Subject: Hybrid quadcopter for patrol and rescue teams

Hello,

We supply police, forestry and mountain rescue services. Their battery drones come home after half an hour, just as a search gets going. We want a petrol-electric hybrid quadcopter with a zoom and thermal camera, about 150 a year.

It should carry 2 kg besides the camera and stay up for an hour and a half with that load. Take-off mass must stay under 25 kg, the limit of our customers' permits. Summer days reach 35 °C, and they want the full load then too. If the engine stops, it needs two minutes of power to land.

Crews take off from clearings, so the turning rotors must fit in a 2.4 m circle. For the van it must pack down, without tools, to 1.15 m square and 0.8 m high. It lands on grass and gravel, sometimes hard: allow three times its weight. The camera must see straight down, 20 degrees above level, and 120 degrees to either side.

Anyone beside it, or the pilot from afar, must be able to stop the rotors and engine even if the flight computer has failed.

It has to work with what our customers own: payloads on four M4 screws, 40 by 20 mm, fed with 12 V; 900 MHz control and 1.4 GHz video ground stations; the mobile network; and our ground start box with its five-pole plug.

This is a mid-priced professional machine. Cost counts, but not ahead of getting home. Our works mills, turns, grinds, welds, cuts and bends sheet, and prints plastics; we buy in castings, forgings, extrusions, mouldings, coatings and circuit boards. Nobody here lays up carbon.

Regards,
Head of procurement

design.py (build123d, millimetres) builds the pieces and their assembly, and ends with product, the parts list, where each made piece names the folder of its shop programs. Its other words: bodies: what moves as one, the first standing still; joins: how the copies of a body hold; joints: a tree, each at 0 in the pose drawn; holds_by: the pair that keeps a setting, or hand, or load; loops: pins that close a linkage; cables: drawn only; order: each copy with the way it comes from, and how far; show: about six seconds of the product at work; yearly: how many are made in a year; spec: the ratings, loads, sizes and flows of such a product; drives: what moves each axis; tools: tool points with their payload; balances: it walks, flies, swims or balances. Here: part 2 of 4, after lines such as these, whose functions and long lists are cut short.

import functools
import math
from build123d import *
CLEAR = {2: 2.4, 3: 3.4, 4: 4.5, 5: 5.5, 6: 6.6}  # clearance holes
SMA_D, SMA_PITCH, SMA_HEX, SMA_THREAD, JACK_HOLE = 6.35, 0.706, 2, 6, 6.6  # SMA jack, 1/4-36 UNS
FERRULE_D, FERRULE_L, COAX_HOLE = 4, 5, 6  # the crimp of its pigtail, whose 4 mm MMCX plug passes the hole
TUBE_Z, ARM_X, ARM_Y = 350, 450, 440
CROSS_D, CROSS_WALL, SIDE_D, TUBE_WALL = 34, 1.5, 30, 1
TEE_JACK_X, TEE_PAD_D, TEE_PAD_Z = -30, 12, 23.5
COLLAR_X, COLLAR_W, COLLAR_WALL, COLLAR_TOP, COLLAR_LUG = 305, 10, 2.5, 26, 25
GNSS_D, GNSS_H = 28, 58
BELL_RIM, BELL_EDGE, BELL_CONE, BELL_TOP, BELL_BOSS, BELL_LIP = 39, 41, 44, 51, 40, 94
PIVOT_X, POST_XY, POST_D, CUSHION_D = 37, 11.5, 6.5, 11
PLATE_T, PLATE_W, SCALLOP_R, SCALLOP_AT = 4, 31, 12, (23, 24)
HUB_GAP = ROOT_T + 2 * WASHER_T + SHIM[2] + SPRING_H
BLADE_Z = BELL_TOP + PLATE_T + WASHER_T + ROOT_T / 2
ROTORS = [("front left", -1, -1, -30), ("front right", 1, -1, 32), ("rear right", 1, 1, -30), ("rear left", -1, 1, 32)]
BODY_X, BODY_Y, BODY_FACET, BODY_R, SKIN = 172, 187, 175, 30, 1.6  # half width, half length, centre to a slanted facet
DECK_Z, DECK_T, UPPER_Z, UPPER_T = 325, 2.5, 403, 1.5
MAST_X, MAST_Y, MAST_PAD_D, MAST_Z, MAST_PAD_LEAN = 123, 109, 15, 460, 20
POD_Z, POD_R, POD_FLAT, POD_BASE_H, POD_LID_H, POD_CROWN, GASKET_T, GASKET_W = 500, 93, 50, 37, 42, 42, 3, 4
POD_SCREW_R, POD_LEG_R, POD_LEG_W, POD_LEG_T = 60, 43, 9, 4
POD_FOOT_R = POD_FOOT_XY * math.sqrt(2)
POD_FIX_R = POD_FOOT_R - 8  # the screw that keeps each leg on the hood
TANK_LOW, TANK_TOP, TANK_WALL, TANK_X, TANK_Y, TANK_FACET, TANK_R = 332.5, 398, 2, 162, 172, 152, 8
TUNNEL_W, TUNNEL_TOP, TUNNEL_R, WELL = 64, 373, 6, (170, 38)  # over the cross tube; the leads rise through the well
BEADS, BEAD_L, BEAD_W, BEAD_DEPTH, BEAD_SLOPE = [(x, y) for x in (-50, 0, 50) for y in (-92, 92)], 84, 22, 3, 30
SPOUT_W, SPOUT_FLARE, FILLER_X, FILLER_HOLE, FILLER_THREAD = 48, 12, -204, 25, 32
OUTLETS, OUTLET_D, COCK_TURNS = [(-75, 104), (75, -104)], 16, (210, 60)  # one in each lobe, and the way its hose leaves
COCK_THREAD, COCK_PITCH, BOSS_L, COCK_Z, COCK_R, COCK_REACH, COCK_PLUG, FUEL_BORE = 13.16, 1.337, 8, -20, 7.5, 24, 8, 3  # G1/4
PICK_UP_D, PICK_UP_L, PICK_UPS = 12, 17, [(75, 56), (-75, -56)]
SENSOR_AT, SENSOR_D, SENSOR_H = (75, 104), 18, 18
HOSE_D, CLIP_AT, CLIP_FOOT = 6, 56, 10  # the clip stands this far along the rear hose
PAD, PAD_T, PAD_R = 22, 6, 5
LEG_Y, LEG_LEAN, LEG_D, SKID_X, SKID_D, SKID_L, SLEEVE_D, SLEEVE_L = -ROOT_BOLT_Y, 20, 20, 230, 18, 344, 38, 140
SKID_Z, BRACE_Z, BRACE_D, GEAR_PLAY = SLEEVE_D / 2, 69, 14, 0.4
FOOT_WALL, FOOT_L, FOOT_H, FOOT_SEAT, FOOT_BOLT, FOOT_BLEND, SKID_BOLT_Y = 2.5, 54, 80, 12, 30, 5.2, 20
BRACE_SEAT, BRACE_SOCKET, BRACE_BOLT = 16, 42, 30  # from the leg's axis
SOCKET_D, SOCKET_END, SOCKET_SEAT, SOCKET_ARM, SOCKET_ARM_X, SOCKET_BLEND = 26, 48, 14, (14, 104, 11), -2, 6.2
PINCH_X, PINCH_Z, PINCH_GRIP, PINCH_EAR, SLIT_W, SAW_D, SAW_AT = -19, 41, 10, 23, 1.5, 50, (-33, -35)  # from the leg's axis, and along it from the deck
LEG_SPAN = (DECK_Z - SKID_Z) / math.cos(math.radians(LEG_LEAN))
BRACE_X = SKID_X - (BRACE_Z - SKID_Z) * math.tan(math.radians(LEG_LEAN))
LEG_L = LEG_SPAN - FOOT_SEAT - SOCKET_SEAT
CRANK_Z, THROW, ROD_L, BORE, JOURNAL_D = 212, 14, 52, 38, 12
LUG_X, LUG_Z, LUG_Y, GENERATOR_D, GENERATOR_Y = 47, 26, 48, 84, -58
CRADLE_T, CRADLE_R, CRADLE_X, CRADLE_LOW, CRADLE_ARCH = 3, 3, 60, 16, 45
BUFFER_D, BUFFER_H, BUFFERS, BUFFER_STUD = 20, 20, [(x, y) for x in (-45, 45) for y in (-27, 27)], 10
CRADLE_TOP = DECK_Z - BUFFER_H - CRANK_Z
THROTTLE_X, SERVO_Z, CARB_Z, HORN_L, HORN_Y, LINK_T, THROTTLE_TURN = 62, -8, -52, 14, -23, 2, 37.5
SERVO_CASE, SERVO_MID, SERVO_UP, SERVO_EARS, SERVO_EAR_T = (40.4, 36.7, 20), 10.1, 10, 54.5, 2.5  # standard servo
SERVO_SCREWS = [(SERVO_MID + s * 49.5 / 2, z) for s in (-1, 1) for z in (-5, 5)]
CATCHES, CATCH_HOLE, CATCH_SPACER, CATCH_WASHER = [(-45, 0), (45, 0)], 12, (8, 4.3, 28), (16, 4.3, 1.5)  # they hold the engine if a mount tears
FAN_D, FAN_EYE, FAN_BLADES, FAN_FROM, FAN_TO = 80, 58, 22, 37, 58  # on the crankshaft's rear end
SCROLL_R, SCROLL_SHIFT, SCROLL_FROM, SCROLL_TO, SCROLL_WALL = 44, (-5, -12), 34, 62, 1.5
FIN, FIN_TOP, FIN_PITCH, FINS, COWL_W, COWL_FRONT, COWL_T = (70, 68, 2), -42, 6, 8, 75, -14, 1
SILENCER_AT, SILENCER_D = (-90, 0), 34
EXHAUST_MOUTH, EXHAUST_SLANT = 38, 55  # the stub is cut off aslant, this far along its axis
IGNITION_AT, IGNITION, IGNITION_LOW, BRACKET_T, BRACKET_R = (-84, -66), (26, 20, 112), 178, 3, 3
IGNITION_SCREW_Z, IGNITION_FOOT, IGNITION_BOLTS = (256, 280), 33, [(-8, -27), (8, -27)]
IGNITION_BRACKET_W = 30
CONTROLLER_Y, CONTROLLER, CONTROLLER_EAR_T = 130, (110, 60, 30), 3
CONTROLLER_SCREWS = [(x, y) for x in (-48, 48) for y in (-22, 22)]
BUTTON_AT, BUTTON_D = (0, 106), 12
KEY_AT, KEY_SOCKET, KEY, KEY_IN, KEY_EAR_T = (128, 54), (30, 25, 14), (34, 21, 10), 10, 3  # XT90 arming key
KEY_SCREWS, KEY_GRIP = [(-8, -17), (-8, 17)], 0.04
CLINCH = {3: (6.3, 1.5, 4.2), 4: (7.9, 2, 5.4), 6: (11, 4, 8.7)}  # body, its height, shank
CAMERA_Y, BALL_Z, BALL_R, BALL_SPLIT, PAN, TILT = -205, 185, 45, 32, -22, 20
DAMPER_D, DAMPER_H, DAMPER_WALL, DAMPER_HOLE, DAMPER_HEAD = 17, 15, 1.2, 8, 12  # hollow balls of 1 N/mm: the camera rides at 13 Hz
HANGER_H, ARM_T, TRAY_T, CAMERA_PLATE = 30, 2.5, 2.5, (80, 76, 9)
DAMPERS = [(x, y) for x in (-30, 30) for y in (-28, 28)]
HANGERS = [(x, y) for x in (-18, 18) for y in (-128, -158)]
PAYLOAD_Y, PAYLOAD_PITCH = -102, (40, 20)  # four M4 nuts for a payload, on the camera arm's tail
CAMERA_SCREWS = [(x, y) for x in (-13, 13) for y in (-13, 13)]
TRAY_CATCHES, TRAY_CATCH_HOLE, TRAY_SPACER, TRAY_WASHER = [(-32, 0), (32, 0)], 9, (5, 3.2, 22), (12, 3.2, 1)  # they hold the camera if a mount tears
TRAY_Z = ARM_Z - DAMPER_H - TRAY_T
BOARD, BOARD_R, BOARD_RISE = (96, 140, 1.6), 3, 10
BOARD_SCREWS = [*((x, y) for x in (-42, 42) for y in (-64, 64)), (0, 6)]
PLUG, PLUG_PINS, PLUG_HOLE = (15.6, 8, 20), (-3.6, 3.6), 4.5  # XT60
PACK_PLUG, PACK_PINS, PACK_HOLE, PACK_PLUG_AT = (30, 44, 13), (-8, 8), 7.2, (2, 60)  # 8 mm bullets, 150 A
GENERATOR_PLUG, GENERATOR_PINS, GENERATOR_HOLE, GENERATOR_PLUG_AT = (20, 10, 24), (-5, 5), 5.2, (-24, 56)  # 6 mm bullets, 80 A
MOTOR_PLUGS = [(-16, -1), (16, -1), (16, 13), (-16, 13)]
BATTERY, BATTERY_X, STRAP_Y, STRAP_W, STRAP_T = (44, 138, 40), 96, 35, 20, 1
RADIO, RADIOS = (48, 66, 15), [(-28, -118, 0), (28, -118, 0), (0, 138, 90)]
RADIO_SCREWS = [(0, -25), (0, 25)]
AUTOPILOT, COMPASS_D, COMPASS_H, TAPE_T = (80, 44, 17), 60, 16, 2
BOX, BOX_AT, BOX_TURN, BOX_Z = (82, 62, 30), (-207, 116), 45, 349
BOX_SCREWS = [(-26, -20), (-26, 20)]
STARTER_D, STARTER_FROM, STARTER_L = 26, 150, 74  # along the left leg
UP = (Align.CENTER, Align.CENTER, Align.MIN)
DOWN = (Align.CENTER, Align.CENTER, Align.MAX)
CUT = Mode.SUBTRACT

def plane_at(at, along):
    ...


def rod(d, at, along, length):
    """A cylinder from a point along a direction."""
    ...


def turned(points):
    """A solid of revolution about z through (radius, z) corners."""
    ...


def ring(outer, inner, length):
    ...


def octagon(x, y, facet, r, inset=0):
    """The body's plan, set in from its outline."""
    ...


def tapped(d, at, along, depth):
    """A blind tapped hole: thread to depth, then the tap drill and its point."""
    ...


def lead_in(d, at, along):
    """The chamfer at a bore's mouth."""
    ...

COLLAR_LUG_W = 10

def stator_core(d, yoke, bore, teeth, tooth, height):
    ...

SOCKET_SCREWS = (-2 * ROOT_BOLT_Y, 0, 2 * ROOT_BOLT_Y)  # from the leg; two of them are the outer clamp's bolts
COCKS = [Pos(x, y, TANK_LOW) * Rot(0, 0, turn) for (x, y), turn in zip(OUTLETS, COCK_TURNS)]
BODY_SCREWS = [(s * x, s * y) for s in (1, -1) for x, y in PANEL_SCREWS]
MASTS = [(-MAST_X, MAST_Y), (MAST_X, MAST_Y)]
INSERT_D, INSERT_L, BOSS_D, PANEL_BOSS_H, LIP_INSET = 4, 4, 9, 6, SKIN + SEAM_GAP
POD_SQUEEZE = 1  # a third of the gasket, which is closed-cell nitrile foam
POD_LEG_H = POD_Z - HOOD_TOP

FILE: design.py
def make_pod_leg():
    with BuildPart() as p:
        a, b, t, h = POD_LEG_R, POD_FOOT_R, POD_LEG_T, POD_LEG_H
        with BuildSketch(Plane.XZ) as s:
            Polygon((b - 13, 0), (b + 6, 0), (b + 6, t), (b - 6.6, t), (a + 8, h), (a - 5, h), (a - 5, h - t), (a + 6, h - t), align=None)
            fillet([v for v in s.vertices() if a < v.X < b], 3.5)
        extrude(amount=POD_LEG_W / 2, both=True)
        add(rod(CLEAR[4], (b, 0, 0), (0, 0, 1), t), mode=CUT)
        add(rod(3, (POD_FIX_R, 0, 0), (0, 0, 1), 2 * t), mode=CUT)
        add(rod(CLEAR[3], (a, 0, h), (0, 0, -1), t), mode=CUT)
    return p.part


def corners(part):
    """The edges at which two faces meet at an angle."""
    sides = {}
    for face in part.faces():
        for edge in face.edges():
            sides.setdefault(edge, []).append(face.normal_at(edge @ 0.5))
    return [edge for edge, normals in sides.items() if normals[0].get_angle(normals[-1]) > 5]


@functools.cache
def tank_body(wall=0):
    """Two lobes that straddle the cross tube, under one roof with the spout; with wall, the room inside."""
    with BuildPart() as p:
        with BuildSketch(Plane.XY.offset(TANK_LOW + wall)) as s:
            add(octagon(TANK_X, TANK_Y, TANK_FACET, 25 - wall, wall))
            with Locations((FILLER_X / 2, 0)):
                SlotCenterToCenter(-FILLER_X, SPOUT_W - 2 * wall)
            fillet([v for v in s.vertices() if abs(v.X + TANK_X - wall) < 0.01 and abs(v.Y) < SPOUT_W / 2 + 1], SPOUT_FLARE + wall)
        extrude(amount=TANK_TOP - TANK_LOW - 2 * wall)
        fillet(p.edges().group_by(Axis.Z)[0] + p.edges().group_by(Axis.Z)[-1], TANK_R - wall)
        with BuildSketch(Plane.YZ):
            with Locations((0, TUNNEL_TOP + wall)):
                RectangleRounded(TUNNEL_W + 2 * wall, TUNNEL_TOP, TUNNEL_R + wall, align=(Align.CENTER, Align.MAX))
        extrude(amount=2 * TANK_X, both=True, mode=CUT)
        with BuildSketch():
            RectangleRounded(WELL[0] + 2 * wall, WELL[1] + 2 * wall, 12 + wall)
        extrude(amount=TANK_TOP, mode=CUT)
        fillet(corners(p.part), TUNNEL_R - wall)
        with BuildSketch(Plane.XY.offset(TANK_TOP - wall)):  # beads that stiffen the roof, and let the air pass round their ends
            with Locations(*BEADS):
                SlotCenterToCenter(BEAD_L, BEAD_W + 2 * wall * math.tan(math.radians(BEAD_SLOPE / 2)), rotation=90)
        extrude(amount=-BEAD_DEPTH, taper=90 - BEAD_SLOPE, mode=CUT)
        fillet(corners(p.part), TUNNEL_R)
    return p.part


def make_tank():
    with BuildPart() as p:
        add(tank_body())
        add(tank_body(TANK_WALL), mode=CUT)
        add(rod(FILLER_HOLE, (FILLER_X, 0, TANK_TOP), (0, 0, -1), 2 * TANK_WALL), mode=CUT)
        for x, y in (*OUTLETS, SENSOR_AT):
            add(rod(OUTLET_D, (x, y, TANK_LOW), (0, 0, 1), 2 * TANK_WALL), mode=CUT)
    return p.part


def make_tank_pad():
    with BuildPart() as p:
        with BuildSketch():
            RectangleRounded(PAD, PAD, PAD_R)
        extrude(amount=PAD_T)
    return p.part


def make_filler_neck():
    """Its skirt ends the filling 6 mm under the roof, and two breathers keep that air open to the cap."""
    with BuildPart() as p:
        r = FILLER_HOLE / 2 - 0.05
        add(turned([(r - 1.5, -8), (r, -8), (r, 0), (16, 0), (18, 0.5), (18, 2.5), (FILLER_THREAD / 2, 2.5), (FILLER_THREAD / 2, 18), (r - 1.5, 18)]))
        add(rod(2, (-r, 0, -TANK_WALL - 1.2), (1, 0, 0), 2 * r), mode=CUT)
    return p.part


def make_filler_cap():
    with BuildPart() as p:
        add(turned([(FILLER_THREAD / 2, 3), (21, 3), (23, 5), (23, 23), (19, 28), (16, 28), (15, 26), (1, 26), (1, 18), (FILLER_THREAD / 2, 18)]))
        with PolarLocations(36, 6):
            Cylinder(15.5, 60, mode=CUT)
    return p.part


def make_fitting_bush():
    r, pilot = COCK_THREAD / 2, OUTLET_D / 2 - 0.05
    return turned([(r, TANK_WALL), (pilot, TANK_WALL), (pilot, 0), (13, 0), (13, -2.5), (10, -2.5), (10, -BOSS_L), (r, -BOSS_L)])


COCK_ARM_W, COCK_ARM_L, COCK_ARM_T, COCK_STEM = 6, 18, 3, 10


def make_hose_fitting():
    """Body of a fuel cock: the pick-up's hose goes on its stem, and the feed hose under the nut toward +x."""
    with BuildPart() as p:
        add(turned([(0, COCK_Z), (6, COCK_Z), (6, -BOSS_L), (COCK_THREAD / 2, -BOSS_L), (COCK_THREAD / 2, 0), (2.2, 0), (2.2, COCK_STEM - 4), (2.6, COCK_STEM - 4), (2, COCK_STEM), (0, COCK_STEM)]))
        with BuildSketch(Plane.XY.offset(-BOSS_L)):
            RegularPolygon(8.5, 6, major_radius=False)
        extrude(amount=-4)
        add(rod(2 * COCK_R, (0, -COCK_R, COCK_Z), (0, 1, 0), 2 * COCK_R))
        add(rod(8, (0, 0, COCK_Z), (1, 0, 0), COCK_REACH))
        with BuildSketch(Plane.YZ.offset(COCK_REACH - 2)):
            with Locations((0, COCK_Z)):
                RegularPolygon(5.5, 6, major_radius=False)
        extrude(amount=-9)
        stop = COCK_ARM_W / 2 + 1
        for x, z in ((5, stop), (-stop, -5)):  # the handle's stops
            add(rod(2, (x, -COCK_R, COCK_Z + z), (0, -1, 0), COCK_ARM_T))
        add(rod(COCK_PLUG + 0.06, (0, -COCK_R, COCK_Z), (0, 1, 0), 2 * COCK_R - 1.5), mode=CUT)
        add(rod(COCK_PLUG + 2.1, (0, -5.05, COCK_Z), (0, 1, 0), 1.6), mode=CUT)
        add(rod(FUEL_BORE, (0, 0, COCK_Z), (0, 0, 1), COCK_STEM - COCK_Z), mode=CUT)
        add(rod(FUEL_BORE, (0, 0, COCK_Z), (1, 0, 0), COCK_REACH), mode=CUT)
    return p.part


def make_cock_handle():
    """The plug about its axis; it is open when the handle lies along the hose."""
    with BuildPart() as p:
        add(rod(COCK_PLUG, (0, -COCK_R - 0.2 - COCK_ARM_T, 0), (0, 1, 0), 2 * COCK_R + COCK_ARM_T - 1.4))
        add(rod(COCK_PLUG + 2, (0, -5, 0), (0, 1, 0), 1.5))
        with BuildSketch(Plane.XZ.offset(COCK_R + 0.2)):
            with Locations((COCK_ARM_L / 2 - COCK_ARM_W / 4, 0)):
                SlotOverall(COCK_ARM_L + COCK_ARM_W / 2, COCK_ARM_W)
        extrude(amount=COCK_ARM_T)
        for along in ((0, 0, 1), (1, 0, 0)):
            add(rod(FUEL_BORE, -Vector(along), along, COCK_PLUG), mode=CUT)
    return p.part


def make_fuel_pick_up():
    with BuildPart() as p:
        add(rod(PICK_UP_D, (0, 0, 0), (1, 0, 0), PICK_UP_L))
        fillet(p.edges().filter_by(GeomType.CIRCLE), 3)
    return p.part


def make_level_sensor():
    with BuildPart() as p:
        add(turned([(0, 0), (COCK_THREAD / 2, 0), (COCK_THREAD / 2, -BOSS_L), (SENSOR_D / 2, -BOSS_L), (SENSOR_D / 2, 2 - BOSS_L - SENSOR_H), (SENSOR_D / 2 - 2, -BOSS_L - SENSOR_H), (0, -BOSS_L - SENSOR_H)]))
        with BuildSketch(Plane.XY.offset(-BOSS_L)):
            RegularPolygon(9.5, 6, major_radius=False)
        extrude(amount=-5)
    return p.part


def make_hose_clip():
    """About the hose, which lies along x."""
    with BuildPart() as p:
        top = DECK_Z - TANK_LOW - COCK_Z
        with BuildSketch(Plane.YZ):
            Circle(HOSE_D / 2 + 1.5)
            Rectangle(2, top, align=(Align.CENTER, Align.MIN))
            with Locations((1, top)):
                Rectangle(CLIP_FOOT + 6, 2, align=Align.MAX)
            Circle(HOSE_D / 2, mode=CUT)
        extrude(amount=5, both=True)
        add(rod(CLEAR[3], (0, -CLIP_FOOT, top), (0, 0, -1), 2), mode=CUT)
    return p.part


def grommet(length, width, sheet, lip):
    """A rubber grommet for a slot or a round hole, through a sheet that lies on z = 0."""
    with BuildPart() as p:
        for low, high, grow, mode in ((-1.2, 0, 3, Mode.ADD), (0, sheet, 0.2, Mode.ADD), (sheet, sheet + 1.2, 1.4, Mode.ADD), (-1.2, sheet + 1.2, -2 * lip, CUT)):
            with BuildSketch(Plane.XY.offset(low)):
                if length > width:
                    SlotOverall(length + grow, width + grow)
                else:
                    Circle((width + grow) / 2)
            extrude(amount=high - low, mode=mode)
    return p.part


# ---------------------------------------------------------------- landing gear
LEG_WAY = Vector(-math.sin(math.radians(LEG_LEAN)), 0, math.cos(math.radians(LEG_LEAN)))  # of the right leg
LEG_HOLES = (FOOT_BOLT - FOOT_SEAT,)
BRACE_L = 2 * (BRACE_X - BRACE_SEAT)
BRACE_HOLES = (BRACE_BOLT - BRACE_SEAT, BRACE_L - BRACE_BOLT + BRACE_SEAT)
SKID_HOLES = (SKID_L / 2 + SKID_BOLT_Y,)


def gear_tube(d, length, holes):
    with BuildPart() as p:
        add(ring(d, d - 2 * TUBE_WALL, length))
        for z in holes:
            add(rod(CLEAR[3], (0, -d, z), (0, 1, 0), 2 * d), mode=CUT)
    return p.part


def make_leg():
    return gear_tube(LEG_D, LEG_L, LEG_HOLES)


def make_brace():
    return gear_tube(BRACE_D, BRACE_L, BRACE_HOLES)


def make_skid():
    return gear_tube(SKID_D, SKID_L, SKID_HOLES)


def make_skid_sleeve():
    return ring(SLEEVE_D, SKID_D, SLEEVE_L)


FOOT_GRIP, SKID_GRIP = 24, 22  # across the bolts' seats; the first is also the foot plate's thickness
FOOT_BRACE = Vector(BRACE_X - SKID_X, 0, BRACE_Z - SKID_Z)


def make_foot_tee():
    """About the skid's axis, for the right side: a thick plate that holds the leg and the brace, with the skid's barrel across it."""
    with BuildPart() as p:
        inward, across, barrel = Vector(-1, 0, 0), Vector(0, 1, 0), SKID_D / 2 + FOOT_WALL
        with BuildSketch(Plane.XZ) as plate:
            with Locations((-LEG_WAY.X * FOOT_GRIP / 2, -LEG_WAY.Z * FOOT_GRIP / 2)):
                Rectangle(FOOT_GRIP, FOOT_H + FOOT_GRIP / 2, rotation=LEG_LEAN, align=(Align.CENTER, Align.MIN))
            with Locations((FOOT_BRACE.X, FOOT_BRACE.Z)):
                Rectangle(BRACE_SOCKET, BRACE_D + 2 * FOOT_WALL, align=(Align.MAX, Align.CENTER))
            fillet([v for v in plate.vertices() if v.Y < 0], barrel)
            fillet([v for v in plate.vertices() if abs(v.Y - FOOT_BRACE.Z) < BRACE_D and v.X > FOOT_BRACE.X - BRACE_SOCKET + 1], FOOT_BLEND)
        extrude(amount=FOOT_GRIP / 2, both=True)
        with BuildSketch(Plane.XZ):  # the barrel, with flats for its bolt
            Circle(barrel)
            Rectangle(SKID_GRIP, 2 * SKID_D, mode=Mode.INTERSECT)
        extrude(amount=FOOT_L / 2, both=True)
        bolts = [(LEG_WAY * FOOT_BOLT, across, FOOT_GRIP), (FOOT_BRACE + inward * BRACE_BOLT, across, FOOT_GRIP), (across * SKID_BOLT_Y, inward, SKID_GRIP)]
        add(rod(SKID_D + GEAR_PLAY, (0, -FOOT_L, 0), across, 2 * FOOT_L), mode=CUT)
        add(rod(LEG_D + GEAR_PLAY, LEG_WAY * FOOT_SEAT, LEG_WAY, FOOT_H), mode=CUT)
        add(rod(BRACE_D + GEAR_PLAY, FOOT_BRACE + inward * BRACE_SEAT, inward, BRACE_SOCKET), mode=CUT)
        for at, way, grip in bolts:
            add(rod(CLEAR[3], at - way * grip / 2, way, grip), mode=CUT)
    return p.part


SOCKET_BORE, SOCKET_TAP = LEG_D + 0.1, 9.5


def make_leg_socket():
    """Along the leg's axis, from the point where that meets the deck; the arms carry the skid's moment to the clamp on the cross tube."""
    deck_up = Vector(-LEG_WAY.X, 0, LEG_WAY.Z)
    with BuildPart() as p:
        with BuildSketch(Plane.XY.offset(-SOCKET_END)) as boss:
            Circle(SOCKET_D / 2)
            Rectangle(PINCH_EAR, PINCH_GRIP, align=(Align.MAX, Align.CENTER))
            fillet([v for v in boss.vertices() if 1 < -v.X < PINCH_EAR - 1 and abs(v.Y) > 1], SOCKET_BLEND)
        extrude(amount=SOCKET_END + SOCKET_D)
        with BuildSketch(Plane.XY.offset(-SOCKET_ARM[2])) as arms:
            with Locations((SOCKET_ARM_X, 0)):
                SlotOverall(SOCKET_ARM[1], SOCKET_ARM[0], rotation=90)
            Circle(SOCKET_D / 2)
            fillet([v for v in arms.vertices() if 1 < abs(v.Y) < SOCKET_D / 2], SOCKET_BLEND)
        extrude(amount=SOCKET_D)
        split(bisect_by=plane_at((0, 0, 0), deck_up), keep=Keep.BOTTOM)
        add(rod(SOCKET_BORE, (0, 0, -SOCKET_SEAT), (0, 0, -1), SOCKET_END), mode=CUT)
        add(lead_in(SOCKET_BORE, (0, 0, -SOCKET_END), (0, 0, 1)), mode=CUT)
        with BuildSketch(Plane.XZ):
            with Locations((SAW_AT[0], SAW_AT[1] - SAW_D / 2)):
                SlotCenterToCenter(SAW_D, SAW_D, rotation=90)
        extrude(amount=SLIT_W / 2, both=True, mode=CUT)
        add(rod(CLEAR[3], (PINCH_X, -PINCH_GRIP, -PINCH_Z), (0, 1, 0), 2 * PINCH_GRIP), mode=CUT)
        for y in SOCKET_SCREWS:
            add(rod(4, (0, y, 0), -deck_up, SOCKET_D) if y else tapped(4, (0, 0, 0), -deck_up, SOCKET_TAP), mode=CUT)
    return p.part


# ---------------------------------------------------------------- engine-generator, a bought unit about its crankshaft
LUGS = [(x, s) for s in (-1, 1) for x in (-LUG_X, LUG_X)]
WRIST_Z, HEAD_Z, SERVO_Y = -THROW - ROD_L, -95, -6


CASE_R, BARREL_FOOT, INLET_END, EXHAUST_Z = 34, -36, THROTTLE_X - 14, -56
FEED_Y, FEED_Z, FEED_REACH = 8, CARB_Z - 28, 14  # the carburettor's tee for the two fuel hoses


def make_crankcase():
    with BuildPart() as p:
        add(rod(2 * CASE_R, (0, -26, 0), (0, 1, 0), 52))
        add(rod(26, (0, -51, 0), (0, 1, 0), 85))
        with Locations((0, 0, LUG_Z)):
            Box(2 * LUG_X, 44, 8)
        for x in (-LUG_X, LUG_X):
            add(rod(11, (x, -LUG_Y, LUG_Z), (0, 1, 0), 2 * LUG_Y))
        add(rod(48, (0, 0, 0), (0, 0, -1), -BARREL_FOOT))
        with Locations((THROTTLE_X + 4, SERVO_Y + 3, SERVO_Z)):  # the servo's frame
            Box(72, 6, 28)
        with Locations((THROTTLE_X + SERVO_MID, SERVO_Y + 3, SERVO_Z)):
            Box(SERVO_CASE[0] + 0.6, 6, SERVO_CASE[2] + 0.6, mode=CUT)
        add(rod(52, (0, -13, 0), (0, 1, 0), 26), mode=CUT)
        add(rod(JOURNAL_D + 0.1, (0, -60, 0), (0, 1, 0), 120), mode=CUT)
        add(rod(BORE, (0, 0, 0), (0, 0, -1), -BARREL_FOOT), mode=CUT)
        for x, s in LUGS:
            add(rod(5, (x, s * LUG_Y, LUG_Z), (0, -s, 0), 14), mode=CUT)
        for x, z in SERVO_SCREWS:
            add(rod(4, (THROTTLE_X + x, SERVO_Y, SERVO_Z + z), (0, 1, 0), 6), mode=CUT)
    return p.part


def make_cylinder():
    with BuildPart() as p:
        add(rod(48, (0, 0, BARREL_FOOT), (0, 0, -1), BARREL_FOOT - HEAD_Z - 6))
        for k in range(FINS):
            with BuildSketch(Plane.XY.offset(FIN_TOP - FIN_PITCH * k)):
                RectangleRounded(*FIN[:2], 18)
            extrude(amount=-FIN[2])
        with Locations(*[(x, 0, HEAD_Z) for x in range(-24, 25, 8)]):
            Box(2, 50, 10, align=UP)
        add(rod(13, (0, 0, HEAD_Z + 8), (0, 0, -1), 12))
        add(rod(22, (20, 0, CARB_Z), (1, 0, 0), INLET_END - 20))
        add(rod(22, (-20, 0, EXHAUST_Z), (-1, 0, 0), 22))
        add(rod(BORE, (0, 0, 0), (0, 0, -1), 84), mode=CUT)
    return p.part


def make_carburettor():
    with BuildPart() as p:
        with Locations((THROTTLE_X, 0, CARB_Z)):
            Box(2 * (THROTTLE_X - INLET_END), 32, 30)
        add(rod(6, (THROTTLE_X, FEED_Y, CARB_Z), (0, 0, -1), CARB_Z - FEED_Z))
        add(rod(8, (THROTTLE_X, FEED_Y - FEED_REACH, FEED_Z), (0, 1, 0), 2 * FEED_REACH))
        for s in (-1, 1):  # the hoses' nuts
            with BuildSketch(plane_at((THROTTLE_X, FEED_Y + s * (FEED_REACH - 1), FEED_Z), (0, -s, 0))):
                RegularPolygon(5.5, 6, major_radius=False)
            extrude(amount=8)
        add(rod(5.1, (THROTTLE_X, -16, CARB_Z), (0, 1, 0), 26), mode=CUT)
        add(rod(9, (THROTTLE_X, -8.1, CARB_Z), (0, 1, 0), 2.2), mode=CUT)
    return p.part


def make_crankshaft():
    with BuildPart() as p:
        for s, length in ((-1, -GENERATOR_Y - 6), (1, FAN_FROM + 3)):
            add(rod(JOURNAL_D, (0, s * 6, 0), (0, s, 0), length))
            add(rod(44, (0, s * 5.1, 0), (0, s, 0), 7.8))
        add(rod(10, (0, -6, -THROW), (0, 1, 0), 12))
    return p.part


def make_connecting_rod():
    with BuildPart() as p:
        with BuildSketch(Plane.XZ):
            with Locations((0, -THROW - ROD_L / 2)):
                Rectangle(9, ROD_L)
            for z, d in ((-THROW, 18), (WRIST_Z, 15)):
                with Locations((0, z)):
                    Circle(d / 2)
                    Circle(5.03, mode=CUT)
        extrude(amount=5, both=True)
    return p.part


def make_piston():
    with BuildPart() as p:
        add(rod(BORE - 0.08, (0, 0, WRIST_Z + 13), (0, 0, -1), 29))
        with Locations((0, 0, WRIST_Z + 13)):
            Box(28, 10.2, 23, align=DOWN, mode=CUT)
        add(rod(10, (0, -8, WRIST_Z), (0, 1, 0), 16))
    return p.part


def make_generator_stator():
    with BuildPart() as p:
        with Locations(Location((0, -34, 0), (90, 0, 0))):
            add(stator_core(74, 42, 26, 12, 10, 16))
    return p.part


def make_generator_rotor():
    with BuildPart() as p:
        with BuildSketch(Plane.XZ.offset(30)):
            Circle(GENERATOR_D / 2)
            Circle(37.6, mode=CUT)
        extrude(amount=-GENERATOR_Y - 30)
        with BuildSketch(Plane.XZ.offset(-GENERATOR_Y)):
            Circle(12)
            with PolarLocations(25, 11):
                Rectangle(30, 5, rotation=12)
            Circle(JOURNAL_D / 2, mode=CUT)
        extrude(amount=-5.5)
    return p.part


# The fan blows 30 l/s at 33 m/s between the fins: 190 W/m2 K on 0.058 m2 takes 1,500 W from the cylinder at 190 C
def make_cooling_fan():
    with BuildPart() as p:
        with BuildSketch(Plane.XZ.offset(-FAN_FROM)):
            Circle(FAN_D / 2)
        extrude(amount=-2)
        with BuildSketch(Plane.XZ.offset(-FAN_FROM)):
            with PolarLocations((FAN_D + FAN_EYE) / 4 - 0.5, FAN_BLADES):
                Rectangle((FAN_D - FAN_EYE) / 2, 1.2, rotation=-30)
        extrude(amount=FAN_FROM - FAN_TO)
        add(rod(22, (0, FAN_FROM, 0), (0, 1, 0), 9))
        add(rod(JOURNAL_D, (0, FAN_FROM, 0), (0, 1, 0), 9), mode=CUT)
    return p.part


def scroll(inset):
    """The fan's casing across the crankshaft, widening to its outlet below."""
    with BuildSketch() as s:
        with Locations((SCROLL_SHIFT[0] / 2, SCROLL_SHIFT[1] / 2)):
            SlotCenterToCenter(math.hypot(*SCROLL_SHIFT), 2 * (SCROLL_R - inset), rotation=math.degrees(math.atan2(*SCROLL_SHIFT[::-1])))
        Rectangle(COWL_W - 2 * inset, -FIN_TOP, align=(Align.CENTER, Align.MAX))
        with Locations((0, FIN_TOP)):
            Rectangle(3 * SCROLL_R, SCROLL_R, align=(Align.CENTER, Align.MAX), mode=CUT)
    return s.sketch


def make_starter_housing():  # the fan's scroll, with its intake grille
    with BuildPart() as p:
        for inset, mode in ((0, Mode.ADD), (SCROLL_WALL, CUT)):
            with BuildSketch(Plane.XZ.offset(-SCROLL_FROM - inset)):
                add(scroll(inset))
            extrude(amount=SCROLL_FROM - SCROLL_TO + 2 * inset, mode=mode)
        add(rod(JOURNAL_D + 2, (0, SCROLL_FROM, 0), (0, 1, 0), SCROLL_WALL), mode=CUT)
        with BuildSketch(Plane.XZ.offset(-SCROLL_TO)):
            for r in (31, 23, 15):
                Circle(r)
                Circle(r - 6, mode=CUT)
            with PolarLocations(FAN_EYE / 3, 6):
                Rectangle(FAN_EYE / 2, 2, mode=CUT)
        extrude(amount=SCROLL_WALL, mode=CUT)
    return p.part


def make_cooling_cowl():
    """Leads the fan's air into the fins from behind, and holds it between them along both sides."""
    low = HEAD_Z - COWL_T
    with BuildPart() as p:
        with Locations((0, COWL_FRONT, low)):
            Box(COWL_W, SCROLL_TO - COWL_FRONT, FIN_TOP - low, align=(Align.CENTER, Align.MIN, Align.MIN))
        chamfer(p.edges().group_by(Axis.Y)[-1].sort_by(Axis.Z)[0], SCROLL_TO - SCROLL_FROM - 6)
        offset(amount=-COWL_T, openings=[p.faces().sort_by(Axis.Y)[0], p.faces().sort_by(Axis.Z)[-1]], kind=Kind.INTERSECTION)
        with BuildSketch(Plane.XY.offset(FIN_TOP)):  # closes the gap round the top fin
            with Locations((0, COWL_FRONT)):
                Rectangle(COWL_W, SCROLL_FROM - COWL_FRONT, align=(Align.CENTER, Align.MIN))
            RectangleRounded(FIN[0] + 0.4, FIN[1] + 0.4, 18.2, mode=CUT)
        extrude(amount=-COWL_T)
        for way, z in ((1, CARB_Z), (-1, EXHAUST_Z)):
            add(rod(23, (0, 0, z), (way, 0, 0), COWL_W), mode=CUT)
        add(rod(18, (0, 0, low), (0, 0, 1), COWL_T), mode=CUT)
    return p.part


def make_air_filter():
    with BuildPart() as p:
        add(rod(42, (THROTTLE_X + 14, 7, CARB_Z), (1, 0, 0), 20))
        fillet(p.edges().sort_by(Axis.X)[-1], 7)
    return p.part


def make_silencer():
    with BuildPart() as p:
        r = SILENCER_D / 2
        with Locations(SILENCER_AT):
            add(turned([(0, -46), (8, -46), (r, -30), (r, 12), (r + 0.8, 12), (r + 0.8, 18), (r, 18), (r, 70), (r - 6, 78), (0, 78)]))
        add(rod(18, (-42, 0, EXHAUST_Z), (-1, 0, 0), 12))
        with Locations((-54, 0, EXHAUST_Z)):
            Sphere(9.5)
        add(rod(18, (-54, 0, EXHAUST_Z), (-36, 0, 36), 48))
    return p.part


def make_exhaust_stub():
    with BuildPart() as p:
        stub = Plane(origin=(SILENCER_AT[0], 8, -22), x_dir=(0.25, 1, 0), z_dir=(-1, 0.25, -0.1))
        add(stub * turned([(9, 0), (12, 0), (12, 18), (4, 42), (2.5, 42), (9, 18)]))
        split(bisect_by=Plane(stub.location * Pos(0, 0, EXHAUST_MOUTH) * Rot(-EXHAUST_SLANT, 0, 0)), keep=Keep.BOTTOM)
        add(make_silencer(), mode=CUT)
    return p.part.solids().sort_by(SortBy.VOLUME)[-1]


PLUG_CAP_Z, BOOT_FROM, BOOT_L = HEAD_Z - 28, 9, 23


def make_plug_cap():
    with BuildPart() as p:
        add(rod(15, (0, 0, HEAD_Z - 4), (0, 0, -1), 31))
        fillet(p.edges().sort_by(Axis.Z)[0], 2)
        add(rod(9, (0, 0, PLUG_CAP_Z), (-1, 0, 0), BOOT_FROM))
    return p.part


def make_plug_boot():
    with BuildPart() as p:
        add(plane_at((-BOOT_FROM, 0, PLUG_CAP_Z), (-1, 0, 0)) * turned([(0, 0), (6, 0), (6, 14), (4, BOOT_L), (0, BOOT_L)]))
    return p.part


def lever():
    """An arm toward +x in the linkage's plane, tapped for the link's pin."""
    with BuildPart() as p:
        with BuildSketch(Plane.XZ.offset(-HORN_Y)):
            with Locations((HORN_L / 2, 0)):
                SlotCenterToCenter(HORN_L, 7)
            with Locations((HORN_L, 0)):
                Circle(1, mode=CUT)
        extrude(amount=-3)
    return p.part


def make_throttle_lever():
    with BuildPart() as p:
        add(lever())
        add(rod(5, (0, HORN_Y, 0), (0, 1, 0), 32))
        add(rod(8.6, (0, -8, 0), (0, 1, 0), 2))
    return p.part


def make_servo():
    with BuildPart() as p:
        with Locations((SERVO_MID, SERVO_Y - SERVO_UP, 0)):
            Box(*SERVO_CASE, align=(Align.CENTER, Align.MIN, Align.CENTER))
        with Locations((SERVO_MID, SERVO_Y - SERVO_EAR_T / 2, 0)):
            Box(SERVO_EARS, SERVO_EAR_T, SERVO_CASE[2] - 1)
        for x, z in SERVO_SCREWS:
            add(rod(4.4, (x, SERVO_Y, z), (0, -1, 0), SERVO_EAR_T), mode=CUT)
        add(rod(6.1, (0, SERVO_Y - SERVO_UP, 0), (0, 1, 0), SERVO_UP - 0.9), mode=CUT)
    return p.part


def make_servo_horn():
    with BuildPart() as p:
        add(lever())
        add(rod(6, (0, HORN_Y, 0), (0, 1, 0), SERVO_Y - 1 - HORN_Y))
    return p.part


LINK_L, LINK_HOLE = SERVO_Z - CARB_Z, 3.05  # reamed, on shoulders of 3


def make_throttle_link(hole=LINK_HOLE):
    with BuildPart() as p:
        with BuildSketch():
            SlotCenterToCenter(LINK_L, 8)
            with Locations((-LINK_L / 2, 0), (LINK_L / 2, 0)):
                Circle(hole / 2, mode=CUT)
        extrude(amount=LINK_T)
    return p.part


def make_link_pin():
    return turned([(0, -3), (1, -3), (1, 0), (1.5, 0), (1.5, LINK_T + 0.4), (2.5, LINK_T + 0.4), (2.5, LINK_T + 2), (0, LINK_T + 2)])


def bent(points, t, r):
    """The section of a bent strip about its middle line."""
    with BuildSketch() as s:
        with BuildLine():
            FilletPolyline(*points, radius=r + t / 2)
        trace(line_width=t)
    return s.sketch


CRADLE_WINDOWS = [(-26, 66), (26, 66)]


def make_engine_cradle():
    with BuildPart() as p:
        y, z = LUG_Y + CRADLE_T / 2, CRADLE_TOP - CRADLE_T / 2
        extrude(Plane.YZ * bent([(-y, CRADLE_LOW), (-y, z), (y, z), (y, CRADLE_LOW)], CRADLE_T, CRADLE_R), amount=CRADLE_X, both=True)
        with BuildSketch(Plane.XZ):
            Circle(CRADLE_ARCH)
            with Locations((-LUG_X, LUG_Z), (LUG_X, LUG_Z)):
                Circle(CLEAR[5] / 2)
            with Locations(*CRADLE_WINDOWS):
                SlotOverall(40, 20)
        extrude(amount=2 * LUG_Y, both=True, mode=CUT)
        with BuildSketch(Plane.XY.offset(CRADLE_TOP)):
            with Locations(*BUFFERS):
                Circle(CLEAR[6] / 2)
            with Locations(*CATCHES):
                Circle(CATCH_HOLE / 2)
            RectangleRounded(56, 60, 10)
        extrude(amount=-CRADLE_T, mode=CUT)
    return p.part


def buffer_plate(d, thread, depth):
    """Steel end of a rubber buffer mount, with its tapped bush."""
    return turned([(thread / 2, 0), (d / 2 - 0.3, 0), (d / 2 - 0.3, 2), (0.78 * thread, 2), (0.78 * thread, depth + 1), (0, depth + 1), (0, depth), (thread / 2, depth)])


def buffer_stud(d, thread, length):
    """The other end, with its stud."""
    return turned([(0, -2), (d / 2 - 0.3, -2), (d / 2 - 0.3, 0), (thread / 2, 0), (thread / 2, length - 0.6), (thread / 2 - 0.6, length), (0, length)])


def buffer_rubber(d, height, thread, depth):
    r = 0.78 * thread + 0.02
    return turned([(r, 2), (d / 2, 2), (d / 2, height - 2), (0, height - 2), (0, depth + 1.02), (r, depth + 1.02)])


def make_ignition_module():
    with BuildPart() as p:
        w, d, h = IGNITION
        with BuildSketch(Plane.XZ):
            Polygon((-w / 4, 0), (w / 4, 0), (w / 2, 12), (w / 2, h), (-w / 2, h), (-w / 2, 12), align=None)
        extrude(amount=d / 2, both=True)
        fillet(p.edges().filter_by(Axis.Z), 2)
        with Locations((0, -0.6, 34)):
            Box(w + 1.2, d, 4)
        for z in IGNITION_SCREW_Z:
            add(rod(3, (0, d / 2, z - IGNITION_LOW), (0, -1, 0), 8), mode=CUT)
    return p.part


IGNITION_DROP = DECK_Z - IGNITION_SCREW_Z[0] + 8


def make_ignition_bracket():
    with BuildPart() as p:
        t = BRACKET_T
        extrude(Plane.YZ * bent([(t / 2, -IGNITION_DROP), (t / 2, -t / 2), (-IGNITION_FOOT, -t / 2)], t, BRACKET_R), amount=IGNITION_BRACKET_W / 2, both=True)
        for x, y in IGNITION_BOLTS:
            add(rod(CLEAR[3], (x, y, 0), (0, 0, -1), t), mode=CUT)
        for z in IGNITION_SCREW_Z:
            add(rod(CLEAR[3], (0, 0, z - DECK_Z), (0, 1, 0), t), mode=CUT)
    return p.part


def make_hybrid_controller():
    with BuildPart() as p:
        Box(*CONTROLLER, align=DOWN)
        fillet(p.edges().filter_by(Axis.Z), 4)
        with Locations(*[(x, 0, -CONTROLLER[2]) for x in range(-45, 46, 6)]):
            Box(4, CONTROLLER[1], 10, align=UP, mode=CUT)
        for x, y in CONTROLLER_SCREWS:
            add(rod(CLEAR[4], (x, y, 0), (0, 0, -1), CONTROLLER_EAR_T), mode=CUT)
            with Locations((x + math.copysign(5, x), y + math.copysign(5, y), -CONTROLLER_EAR_T)):
                Box(20, 20, CONTROLLER[2], align=DOWN, mode=CUT)
    return p.part


def make_starter_socket():
    r, h = STARTER_D / 2, STARTER_L
    return turned([(0, -16), (4, -16), (4, -6), (6, -6), (6, 0), (r - 3, 0), (r, 6), (r, h - 12), (r - 5, h), (7, h), (7, h + 8), (2.5, h + 12),
                   (2.5, h + 20), (5, h + 23), (5, h + 33), (7, h + 33), (7, h + 44), (3, h + 48), (0, h + 48)])


STARTER_OFF = (LEG_D + STARTER_D) / 2


def make_cable_tie():
    with BuildPart() as p:
        for grow, mode in ((1.2, Mode.ADD), (0, CUT)):
            with BuildSketch() as s:
                with BuildLine():
                    a = math.degrees(math.asin((STARTER_D - LEG_D) / 2 / STARTER_OFF))
                    small = CenterArc((0, 0), LEG_D / 2 + grow, 90 + a, 180 - 2 * a)
                    large = CenterArc((STARTER_OFF, 0), STARTER_D / 2 + grow, -90 - a, 180 + 2 * a)
                    Line(small @ 1, large @ 0)
                    Line(large @ 1, small @ 0)
                make_face()
            extrude(amount=4.8, mode=mode)
        with Locations((-LEG_D / 2 - 3, 0, 2.4)):
            Box(5, 6, 7)
    return p.part


# ---------------------------------------------------------------- camera
CAMERA_DAMPERS, CAMERA_CATCHES = ([(x, CAMERA_Y + y) for x, y in points] for points in (DAMPERS, TRAY_CATCHES))
PAYLOAD_NUTS = [(x * PAYLOAD_PITCH[0] / 2, PAYLOAD_Y + y * PAYLOAD_PITCH[1] / 2) for x in (-1, 1) for y in (-1, 1)]

def make_camera_arm():
    with BuildPart() as p:
        with BuildSketch():
            with Locations((0, CAMERA_Y)):
                RectangleRounded(*CAMERA_PLATE)
            with Locations((0, PAYLOAD_Y + PAYLOAD_PITCH[1] / 2 + 8)):
                RectangleRounded(56, 96, 8, align=(Align.CENTER, Align.MAX))
            with Locations((0, CAMERA_Y)):
                RectangleRounded(40, 44, 8, mode=CUT)
            for d, places in ((CLEAR[4], HANGERS), (CLINCH[4][2], PAYLOAD_NUTS), (DAMPER_HOLE, CAMERA_DAMPERS), (CLINCH[3][2], CAMERA_CATCHES)):
                with Locations(*places):
                    Circle(d / 2, mode=CUT)
            with Locations((0, -145), (0, PAYLOAD_Y - 2)):
                SlotOverall(30, 18, rotation=90, mode=CUT)
            with Locations((0, CAMERA_Y - 30), (0, CAMERA_Y + 30)):
                SlotOverall(36, 7, mode=CUT)
        extrude(amount=ARM_T)
    return p.part


def make_camera_tray():
    with BuildPart() as p:
        with BuildSketch():
            RectangleRounded(*CAMERA_PLATE)
            for d, places in ((DAMPER_HOLE, DAMPERS), (TRAY_CATCH_HOLE, TRAY_CATCHES), (CLEAR[3], CAMERA_SCREWS), (16, [(0, 0)])):
                with Locations(*places):
                    Circle(d / 2, mode=CUT)
            with Locations((0, -29), (0, 29)):
                SlotOverall(36, 9, mode=CUT)
        extrude(amount=TRAY_T)
    return p.part


def make_camera_mount_rubber():
    """A damping ball about its middle; a neck and a head at each end button it into a plate."""
    h, neck, end = DAMPER_H / 2, DAMPER_HOLE / 2 + 0.1, DAMPER_H / 2 + ARM_T
    with BuildPart() as p:
        Sphere(DAMPER_D / 2)
        Cylinder(DAMPER_D, DAMPER_H, mode=Mode.INTERSECT)
        for turn in (0, 180):
            add(turned([(0, h - 1.5), (DAMPER_HEAD / 2, h - 1.5), (DAMPER_HEAD / 2, h), (neck, h), (neck, end), (neck + 0.8, end), (neck, end + 2), (0, end + 2)]), rotation=(turn, 0, 0))
        with BuildPart(mode=CUT):
            Sphere(DAMPER_D / 2 - DAMPER_WALL)
            Cylinder(DAMPER_D, DAMPER_H - 3, mode=Mode.INTERSECT)
            Cylinder(neck - 1.5, 2 * DAMPER_H)
    return p.part


PAN_TOP, BASE_H = BALL_R + 27, TRAY_Z - BALL_Z  # the gimbal is bought, and drawn about the ball's centre


def make_gimbal_base():
    with BuildPart() as p:
        add(turned([(0, PAN_TOP + 10.1), (6.05, PAN_TOP + 10.1), (6.05, PAN_TOP + 0.2), (18, PAN_TOP + 0.2), (24, PAN_TOP + 6), (24, BASE_H), (0, BASE_H)]))
        for x, y in CAMERA_SCREWS:
            add(rod(3, (x, y, BASE_H), (0, 0, -1), 8), mode=CUT)
    return p.part


def make_gimbal_yoke():
    with BuildPart() as p:
        Sphere(BALL_R, rotation=(0, 90, 0))
        with BuildSketch(Plane.YZ):  # the bridge over the back of the ball
            Circle(BALL_R + 7)
            Polygon((0, 0), (80, 5), (80, 80), (-6, 80), align=None, mode=Mode.INTERSECT)
        extrude(amount=14, both=True)
        add(rod(18, (-BALL_SPLIT - 3, 36, 8), (1, 0, 0), 2 * BALL_SPLIT + 6))
        add(rod(34, (0, 0, BALL_R - 4), (0, 0, 1), PAN_TOP - BALL_R + 4))
        add(rod(12, (0, 0, PAN_TOP), (0, 0, 1), 10))
        with BuildPart(mode=CUT):
            Sphere(BALL_R + 0.5, rotation=(0, 90, 0))
            Box(2 * BALL_SPLIT + 0.4, 3 * BALL_R, 3 * BALL_R, mode=Mode.INTERSECT)
        add(rod(12.1, (-BALL_SPLIT - 6.1, 0, 0), (1, 0, 0), 2 * BALL_SPLIT + 12.2), mode=CUT)
    return p.part


FACE_Y, LENSES = -33, [(14, 22), (-15, 26)]  # height and diameter of the two windows


def face_room():
    with BuildPart() as p:
        with BuildSketch(Plane.XZ.offset(-FACE_Y - 12)):
            Ellipse(BALL_SPLIT - 2, 35)
        extrude(amount=30)
    return p.part


def make_camera_ball():
    with BuildPart() as p:
        Sphere(BALL_R, rotation=(0, 90, 0))
        Box(2 * BALL_SPLIT, 3 * BALL_R, 3 * BALL_R, mode=Mode.INTERSECT)
        add(face_room(), mode=CUT)
        add(rod(12, (-BALL_SPLIT - 6, 0, 0), (1, 0, 0), 2 * BALL_SPLIT + 12))
    return p.part


def make_camera_face():
    with BuildPart() as p:
        Sphere(BALL_R, rotation=(0, 90, 0))
        add(face_room(), mode=Mode.INTERSECT)
        for z, d in LENSES:
            add(rod(d, (0, FACE_Y, z), (0, -1, 0), 20), mode=CUT)
    return p.part


def lens(d):
    return turned([(0, 0), (d / 2, 0), (d / 2, 4), (d / 2 - 2, 4), (d / 2 - 3, 3), (d / 4, 5), (0, 5.5)])


# ---------------------------------------------------------------- electrics
def make_power_board():
    with BuildPart() as p:
        with BuildSketch():
            RectangleRounded(*BOARD[:2], BOARD_R)
            with Locations(*BOARD_SCREWS):
                Circle(1.6, mode=CUT)
            for d, plugs, pins in ((PLUG_HOLE, MOTOR_PLUGS, PLUG_PINS), (GENERATOR_HOLE, [GENERATOR_PLUG_AT], GENERATOR_PINS), (PACK_HOLE, [PACK_PLUG_AT], PACK_PINS)):
                with Locations(*[(x + pin, y) for x, y in plugs for pin in pins]):
                    Circle(d / 2, mode=CUT)
        extrude(amount=BOARD[2])
    return p.part


def make_power_plug():  # an XT60 pair, mated
    with BuildPart() as p:
        Box(*PLUG, align=UP)
        chamfer(p.edges().filter_by(Axis.Z).group_by(Axis.X)[0], 2.5)
        for x in PLUG_PINS:
            add(rod(PLUG_HOLE - 0.2, (x, 0, 0), (0, 0, -1), 3))
    return p.part


def make_generator_plug():  # an upright pair, mated
    with BuildPart() as p:
        Box(*GENERATOR_PLUG, align=UP)
        chamfer(p.edges().filter_by(Axis.Z).group_by(Axis.X)[-1], 2.5)
        for x in GENERATOR_PINS:
            add(rod(GENERATOR_HOLE - 0.2, (x, 0, 0), (0, 0, -1), 3))
    return p.part


def make_battery_plug():  # a pair for a board's edge, mated
    with BuildPart() as p:
        with Locations((0, PACK_PLUG[1] / 2 - 7, 0)):
            Box(*PACK_PLUG, align=UP)
        chamfer(p.edges().filter_by(Axis.Y).group_by(Axis.X)[0], 3)
        for x in PACK_PINS:
            add(rod(PACK_HOLE - 0.2, (x, 0, 0), (0, 0, -1), 3))
    return p.part


def make_battery():
    with BuildPart() as p:
        Box(*BATTERY, align=UP)
        fillet(p.edges(), 3)
    return p.part


def make_battery_strap():
    with BuildPart() as p:
        with BuildSketch(Plane.XZ):
            with Locations((0, (BATTERY[2] - UPPER_T) / 2)):
                RectangleRounded(BATTERY[0] + 2 * STRAP_T, BATTERY[2] + UPPER_T + 2 * STRAP_T, 2)
                RectangleRounded(BATTERY[0], BATTERY[2] + UPPER_T, 1, mode=CUT)
        extrude(amount=STRAP_W / 2, both=True)
    return p.part


def make_radio():  # the case of both radios and the heading receiver
    with BuildPart() as p:
        Box(*RADIO, align=UP)
        fillet(p.edges().filter_by(Axis.Z), 3)
        with Locations(*[(x, 0, RADIO[2]) for x in range(-15, 16, 6)]):
            Box(3, RADIO[1] - 16, 2, align=DOWN, mode=CUT)
        for x, y in RADIO_SCREWS:
            add(rod(3, (x, y, 0), (0, 0, 1), 8), mode=CUT)
    return p.part


def make_autopilot():
    with BuildPart() as p:
        Box(*AUTOPILOT, align=UP)
        Box(38, 38, AUTOPILOT[2] + 14, align=UP)
        fillet(p.edges().filter_by(Axis.Z), 2)
    return p.part


def make_compass():
    with BuildPart() as p:
        Cylinder(COMPASS_D / 2, COMPASS_H, align=UP)
        fillet(p.edges().sort_by(Axis.Z)[-1], 5)
    return p.part


def make_mounting_foam():
    with BuildPart() as p:
        with BuildSketch():
            RectangleRounded(40, 40, 4)
        extrude(amount=TAPE_T)
    return p.part


def make_link_box():
    with BuildPart() as p:
        Box(*BOX, align=UP)
        fillet(p.edges().filter_by(Axis.Z), 3)
        with Locations((0, 0, BOX[2])):
            Box(BOX[0] - 8, BOX[1] - 8, 1.5, align=DOWN, mode=CUT)
            with GridLocations(16, 18, 4, 2):
                Cylinder(3, 1.5, align=DOWN)
        with Locations((-BOX[0] / 2, 16, BOX[2] / 2)):
            Box(2, 8, 12, mode=CUT)
        for x, y in BOX_SCREWS:
            add(rod(3, (x, y, 0), (0, 0, 1), 8), mode=CUT)
    return p.part


BOX_PLACE = Pos(*BOX_AT, BOX_Z) * Rot(0, 0, BOX_TURN)
BOX_BOLTS = [at for at in BODY_SCREWS if at[0] < -50 and at[1] > 0]  # it shares two screws of the rear panel
BRACKET_BOLTS = [tuple((BOX_PLACE.inverse() * Pos(x, y)).position)[:2] for x, y in BOX_BOLTS]
BRACKET_DROP, BRACKET_WEB, BRACKET_TOP_TO = BOX_Z - DECK_Z + BRACKET_T, -BOX[0] / 2, -19


def bracket_foot():
    """The lower flange of the box's bracket, from its bend on."""
    (x0, y), (x1, _) = sorted(BRACKET_BOLTS)
    start, w = BRACKET_WEB + BRACKET_T + BRACKET_R, BOX[1] / 2
    with BuildSketch() as s:
        Polygon((start, -w), (x0 - 30, -w), (x0 - 7, y - 6), (x1 + 7, y - 6), (x1 + 7, y + 12), (-12, w), (start, w), align=None)
        fillet([v for v in s.vertices() if v.X > start + 1], 5)
        with Locations(*BRACKET_BOLTS):
            Circle(CLEAR[3] / 2, mode=CUT)
        with Locations(((x0 + x1) / 2, y - 6)):  # clears the pillar's screw
            Circle(8, mode=CUT)
        with Locations((2, -6)):
            Circle(15, mode=CUT)
    return s.sketch


def make_box_bracket():
    with BuildPart() as p:
        t, x = BRACKET_T, BRACKET_WEB + BRACKET_T / 2
        path = [(BRACKET_TOP_TO, -t / 2), (x, -t / 2), (x, t / 2 - BRACKET_DROP), (x + 10, t / 2 - BRACKET_DROP)]
        extrude(Plane.XZ * bent(path, t, BRACKET_R), amount=BOX[1] / 2, both=True)
        extrude(Pos(0, 0, -BRACKET_DROP) * bracket_foot(), amount=t, dir=(0, 0, 1))
        for x, y in BOX_SCREWS:
            add(rod(CLEAR[3], (x, y, 0), (0, 0, -1), t), mode=CUT)
            add(rod(7, (x, y, -BRACKET_DROP), (0, 0, 1), t), mode=CUT)  # for the driver
    return p.part


def make_sma_jack():
    with BuildPart() as p:
        with BuildSketch():
            RegularPolygon(4, 6, major_radius=False)
        extrude(amount=SMA_HEX)
        add(rod(SMA_D, (0, 0, -SMA_THREAD), (0, 0, 1), 2 * SMA_THREAD + SMA_HEX))
        add(rod(FERRULE_D, (0, 0, -SMA_THREAD), (0, 0, -1), FERRULE_L))
    return p.part


def make_satellite_antenna():
    with BuildPart() as p:
        r = GNSS_D / 2
        add(turned([(0, SMA_THREAD + SMA_HEX), (SMA_D / 2, SMA_THREAD + SMA_HEX), (SMA_D / 2, SMA_HEX), (5.5, SMA_HEX), (5.5, 0.2), (r, 0.2), (r, 12), (r - 0.6, 12.5), (r - 0.6, GNSS_H), (0, GNSS_H)]))
        fillet(p.edges().sort_by(Axis.Z)[-1], 3)
    return p.part


def make_blade_antenna():
    with BuildPart() as p:
        with BuildSketch(Plane.XY.offset(38)):
            Ellipse(9, 7)
        with BuildSketch(Plane.XY.offset(235)):
            Ellipse(7, 4.5)
        loft()
        with Locations(Location((0, 0, 227), (0, 55, 0))):
            Box(60, 30, 30, align=UP, mode=CUT)
        Cylinder(6, 38, align=UP)
        Cylinder(SMA_D / 2, SMA_THREAD, align=UP, mode=CUT)
    return p.part


WHIP_DROP, WHIP_L = 46, 172


def make_whip_antenna():
    """Hangs from its jack, with the elbow turned toward +x."""
    with BuildPart() as p:
        add(turned([(0, 0), (4.6, 0), (4.6, -11), (3.5, -11), (3.5, -14), (5.5, -14), (5.5, 9 - WHIP_DROP), (4, 7 - WHIP_DROP), (4, -WHIP_DROP), (0, -WHIP_DROP)]))
        with Locations((0, 0, -2)):  # the knurl of the coupling nut
            with PolarLocations(4.6, 12):
                Box(0.8, 0.8, 7, align=DOWN, mode=CUT)
        add(rod(12, (0, -5.5, -WHIP_DROP), (0, 1, 0), 11))  # the knuckle
        add(plane_at((0, 0, -WHIP_DROP), (1, 0, 0)) * turned([(0, 0), (4.5, 0), (4.5, 9), (6, 11), (6, 55), (4.5, 105), (2.6, 128), (2.3, WHIP_L), (0, WHIP_L)]))
        Cylinder(SMA_D / 2, SMA_THREAD, align=DOWN, mode=CUT)
    return p.part


BUTTON_THREAD, BUTTON_DEPTH = 12, 23


def make_safety_button():
    r = BUTTON_D / 2
    return turned([(0, -1.8), (4.5, -1.8), (4.5, -1.5), (7, -1.5), (7, 0), (r, 0), (r, BUTTON_THREAD), (5.2, BUTTON_THREAD), (5.2, 18), (3.5, 18), (3.5, BUTTON_DEPTH), (0, BUTTON_DEPTH)])


def make_key_socket():
    with BuildPart() as p:
        with BuildSketch():
            RectangleRounded(*KEY_SOCKET[:2], 2)
        extrude(amount=-KEY_SOCKET[2])
        with BuildSketch():
            with Locations(*KEY_SCREWS):
                SlotCenterToCenter(3, 8, rotation=90)
                Circle(CLEAR[3] / 2, mode=CUT)
        extrude(amount=-KEY_EAR_T)
        with Locations((KEY_SOCKET[0] / 2, 0, -KEY_SOCKET[2] / 2)):
            Box(2 * KEY_IN, KEY[1] - KEY_GRIP, KEY[2] - KEY_GRIP, mode=CUT)
    return p.part


def make_arming_key():
    with BuildPart() as p:
        with BuildSketch(Plane.XY.offset(-(KEY_SOCKET[2] + KEY[2]) / 2)):
            with Locations((KEY_SOCKET[0] / 2 - KEY_IN, 0)):
                Rectangle(*KEY[:2], align=(Align.MIN, Align.CENTER))
            with Locations((KEY_SOCKET[0] / 2 - KEY_IN + KEY[0] - 9, 0)):
                Circle(6, mode=CUT)
        extrude(amount=KEY[2])
    return p.part


# ---------------------------------------------------------------- standard parts
CAP_HEAD, BUTTON_HEAD = {3: (5.5, 3, 2.5), 4: (7, 4, 3), 5: (8.5, 5, 4)}, {3: (5.7, 1.65, 2), 4: (7.6, 2.2, 2.5), 5: (9.5, 2.75, 3), 6: (10.5, 3.3, 4)}
LOCK_NUT = {3: (5.5, 2.4, 4), 4: (7, 3.2, 5), 5: (8, 4.7, 6.2)}


@functools.cache
def screw(d, length, button=False):
    head, h, key = (BUTTON_HEAD if button else CAP_HEAD)[d]
    crown = [(head / 2, 0.15 * h), (0.44 * head, 0.5 * h), (0.25 * head, h)] if button else [(head / 2, 0.9 * h), (0.45 * head, h)]
    with BuildPart() as p:
        add(turned([(0, -length), (0.38 * d, -length), (d / 2, 0.12 * d - length), (d / 2, 0), (head / 2, 0), *crown, (0, h)]))
        with BuildSketch(Plane.XY.offset(h)):
            RegularPolygon(key / 2, 6, major_radius=False)
        extrude(amount=-0.55 * h, mode=CUT)
    return p.part


def hexagon(flats, height, bore):
    with BuildPart() as p:
        with BuildSketch():
            RegularPolygon(flats / 2, 6, major_radius=False)
            Circle(bore / 2, mode=CUT)
        extrude(amount=height)
        add(lead_in(bore, (0, 0, 0), (0, 0, 1)), mode=CUT)
    return p.part


@functools.cache
def lock_nut(d):
    flats, body, height = LOCK_NUT[d]
    with BuildPart() as p:
        add(hexagon(flats, body, d))
        add(ring(0.94 * flats, d, height))
    return p.part


def clinch_nut(d):
    body, height, shank = CLINCH[d]
    return turned([(d / 2, -0.9), (shank / 2, -0.9), (shank / 2, 0), (body / 2, 0), (body / 2, height), (d / 2, height)])


def make_insert():
    with BuildPart() as p:
        with Locations((0, 0, -INSERT_L)):
            add(ring(INSERT_D, 3, INSERT_L))
    return p.part


def make_thumb_screw():
    with BuildPart() as p:
        add(turned([(0, -12), (2, -12), (2, 0), (5, 0), (5, 3), (6.5, 4), (6.5, 10), (5.5, 11), (0, 11)]))
        with Locations((0, 0, 7.5)):
            with PolarLocations(6.7, 16):
                Box(1.2, 1, 8, mode=CUT)
    return p.part


# ---------------------------------------------------------------- where each copy stands
FLIP, TO_FRONT, TO_REAR = Rot(180, 0, 0), Rot(90, 0, 0), Rot(-90, 0, 0)  # turn +z downward, to -y, to +y
SIDES = [Rot(0, 0, 0), Rot(0, 0, 180)]  # right, left
AXLE = Pos(0, 0, TUBE_Z)
TEES = [AXLE * side * Pos(ARM_X, 0, 0) for side in SIDES]
COLLARS = [AXLE * side * Pos(COLLAR_X, 0, 0) for side in SIDES]
DRIVES = [Pos(sx * ARM_X, sy * ARM_Y, TUBE_Z) * Rot(0, 0, 180 * (sy > 0)) for _, sx, sy, _ in ROTORS]
PROPS = [Pos(sx * ARM_X, sy * ARM_Y, TUBE_Z) * Rot(0, 0, angle) for _, sx, sy, angle in ROTORS]
HINGES = [prop * side * Pos(PIVOT_X, 0, BLADE_Z) for prop in PROPS for side in SIDES]
FEET = [Pos(0, LEG_Y, SKID_Z) * side * Pos(SKID_X, 0, 0) for side in SIDES]
LEGS = [foot * Rot(0, -LEG_LEAN, 0) for foot in FEET]
ENGINE = Pos(0, 0, CRANK_Z)
SERVO, THROTTLE = ENGINE * Pos(THROTTLE_X, 0, SERVO_Z), ENGINE * Pos(THROTTLE_X, 0, CARB_Z)
GIMBAL = Pos(0, CAMERA_Y, BALL_Z)
YOKE = GIMBAL * Rot(0, 0, PAN)
BALL = YOKE * Rot(-TILT, 0, 0)
LID_TOP = POD_Z + POD_BASE_H + GASKET_T - POD_SQUEEZE + POD_LID_H
HUB_CAP_Z = BELL_TOP + PLATE_T + HUB_GAP
STARTER = LEGS[1] * Pos(STARTER_OFF, 0, STARTER_FROM)
JACKS = [*(tee * Pos(TEE_JACK_X, 0, -TEE_PAD_Z) * FLIP for tee in TEES), *(collar * Pos(0, 0, COLLAR_TOP) for collar in COLLARS), *(Pos(x, y, MAST_Z) for x, y in MASTS)]
PIVOT_FEET = [hinge * Pos(0, 0, BELL_TOP + PLATE_T - BLADE_Z) for hinge in HINGES]
HOSE_CLIP = COCKS[0] * Pos(CLIP_AT, 0, COCK_Z)
HOME = [Location()]
PILOT_AT = Pos(0, 0, POD_Z + SKIN)


def on(points, z, turn=Location()):
    return [Pos(x, y, z) * turn for x, y in points]


def each(frames, places):
    return [frame * at for frame in frames for at in places]


def lifted(frames, z, turn=Location()):
    return each(frames, on([(0, 0)], z, turn))


def through(frames, grip):
    """Places of the heads and the nuts of bolts that lie along each frame's y."""
    return [f * Pos(0, -grip / 2, 0) * TO_FRONT for f in frames], [f * Pos(0, grip / 2, 0) * TO_REAR for f in frames]


LEG_BOLTS, PINCH_BOLTS = through(lifted(LEGS, FOOT_BOLT), FOOT_GRIP), through(each(LEGS, [Pos(PINCH_X, 0, LEG_SPAN - PINCH_Z)]), PINCH_GRIP)
FOOT_BOLTS = [a + b for a, b in zip(through([f * Pos(FOOT_BRACE) * Pos(-BRACE_BOLT, 0, 0) for f in FEET], FOOT_GRIP), through([f * Pos(0, SKID_BOLT_Y, 0) * Rot(0, 0, 90) for f in FEET], SKID_GRIP))]
COLLAR_BOLTS = through(lifted(COLLARS, -COLLAR_LUG), COLLAR_LUG_W)

PLACES = {
    "Lower deck": [Pos(0, 0, DECK_Z)],
    "Cross tube": [AXLE],
    "Cross tube doubler": [AXLE],
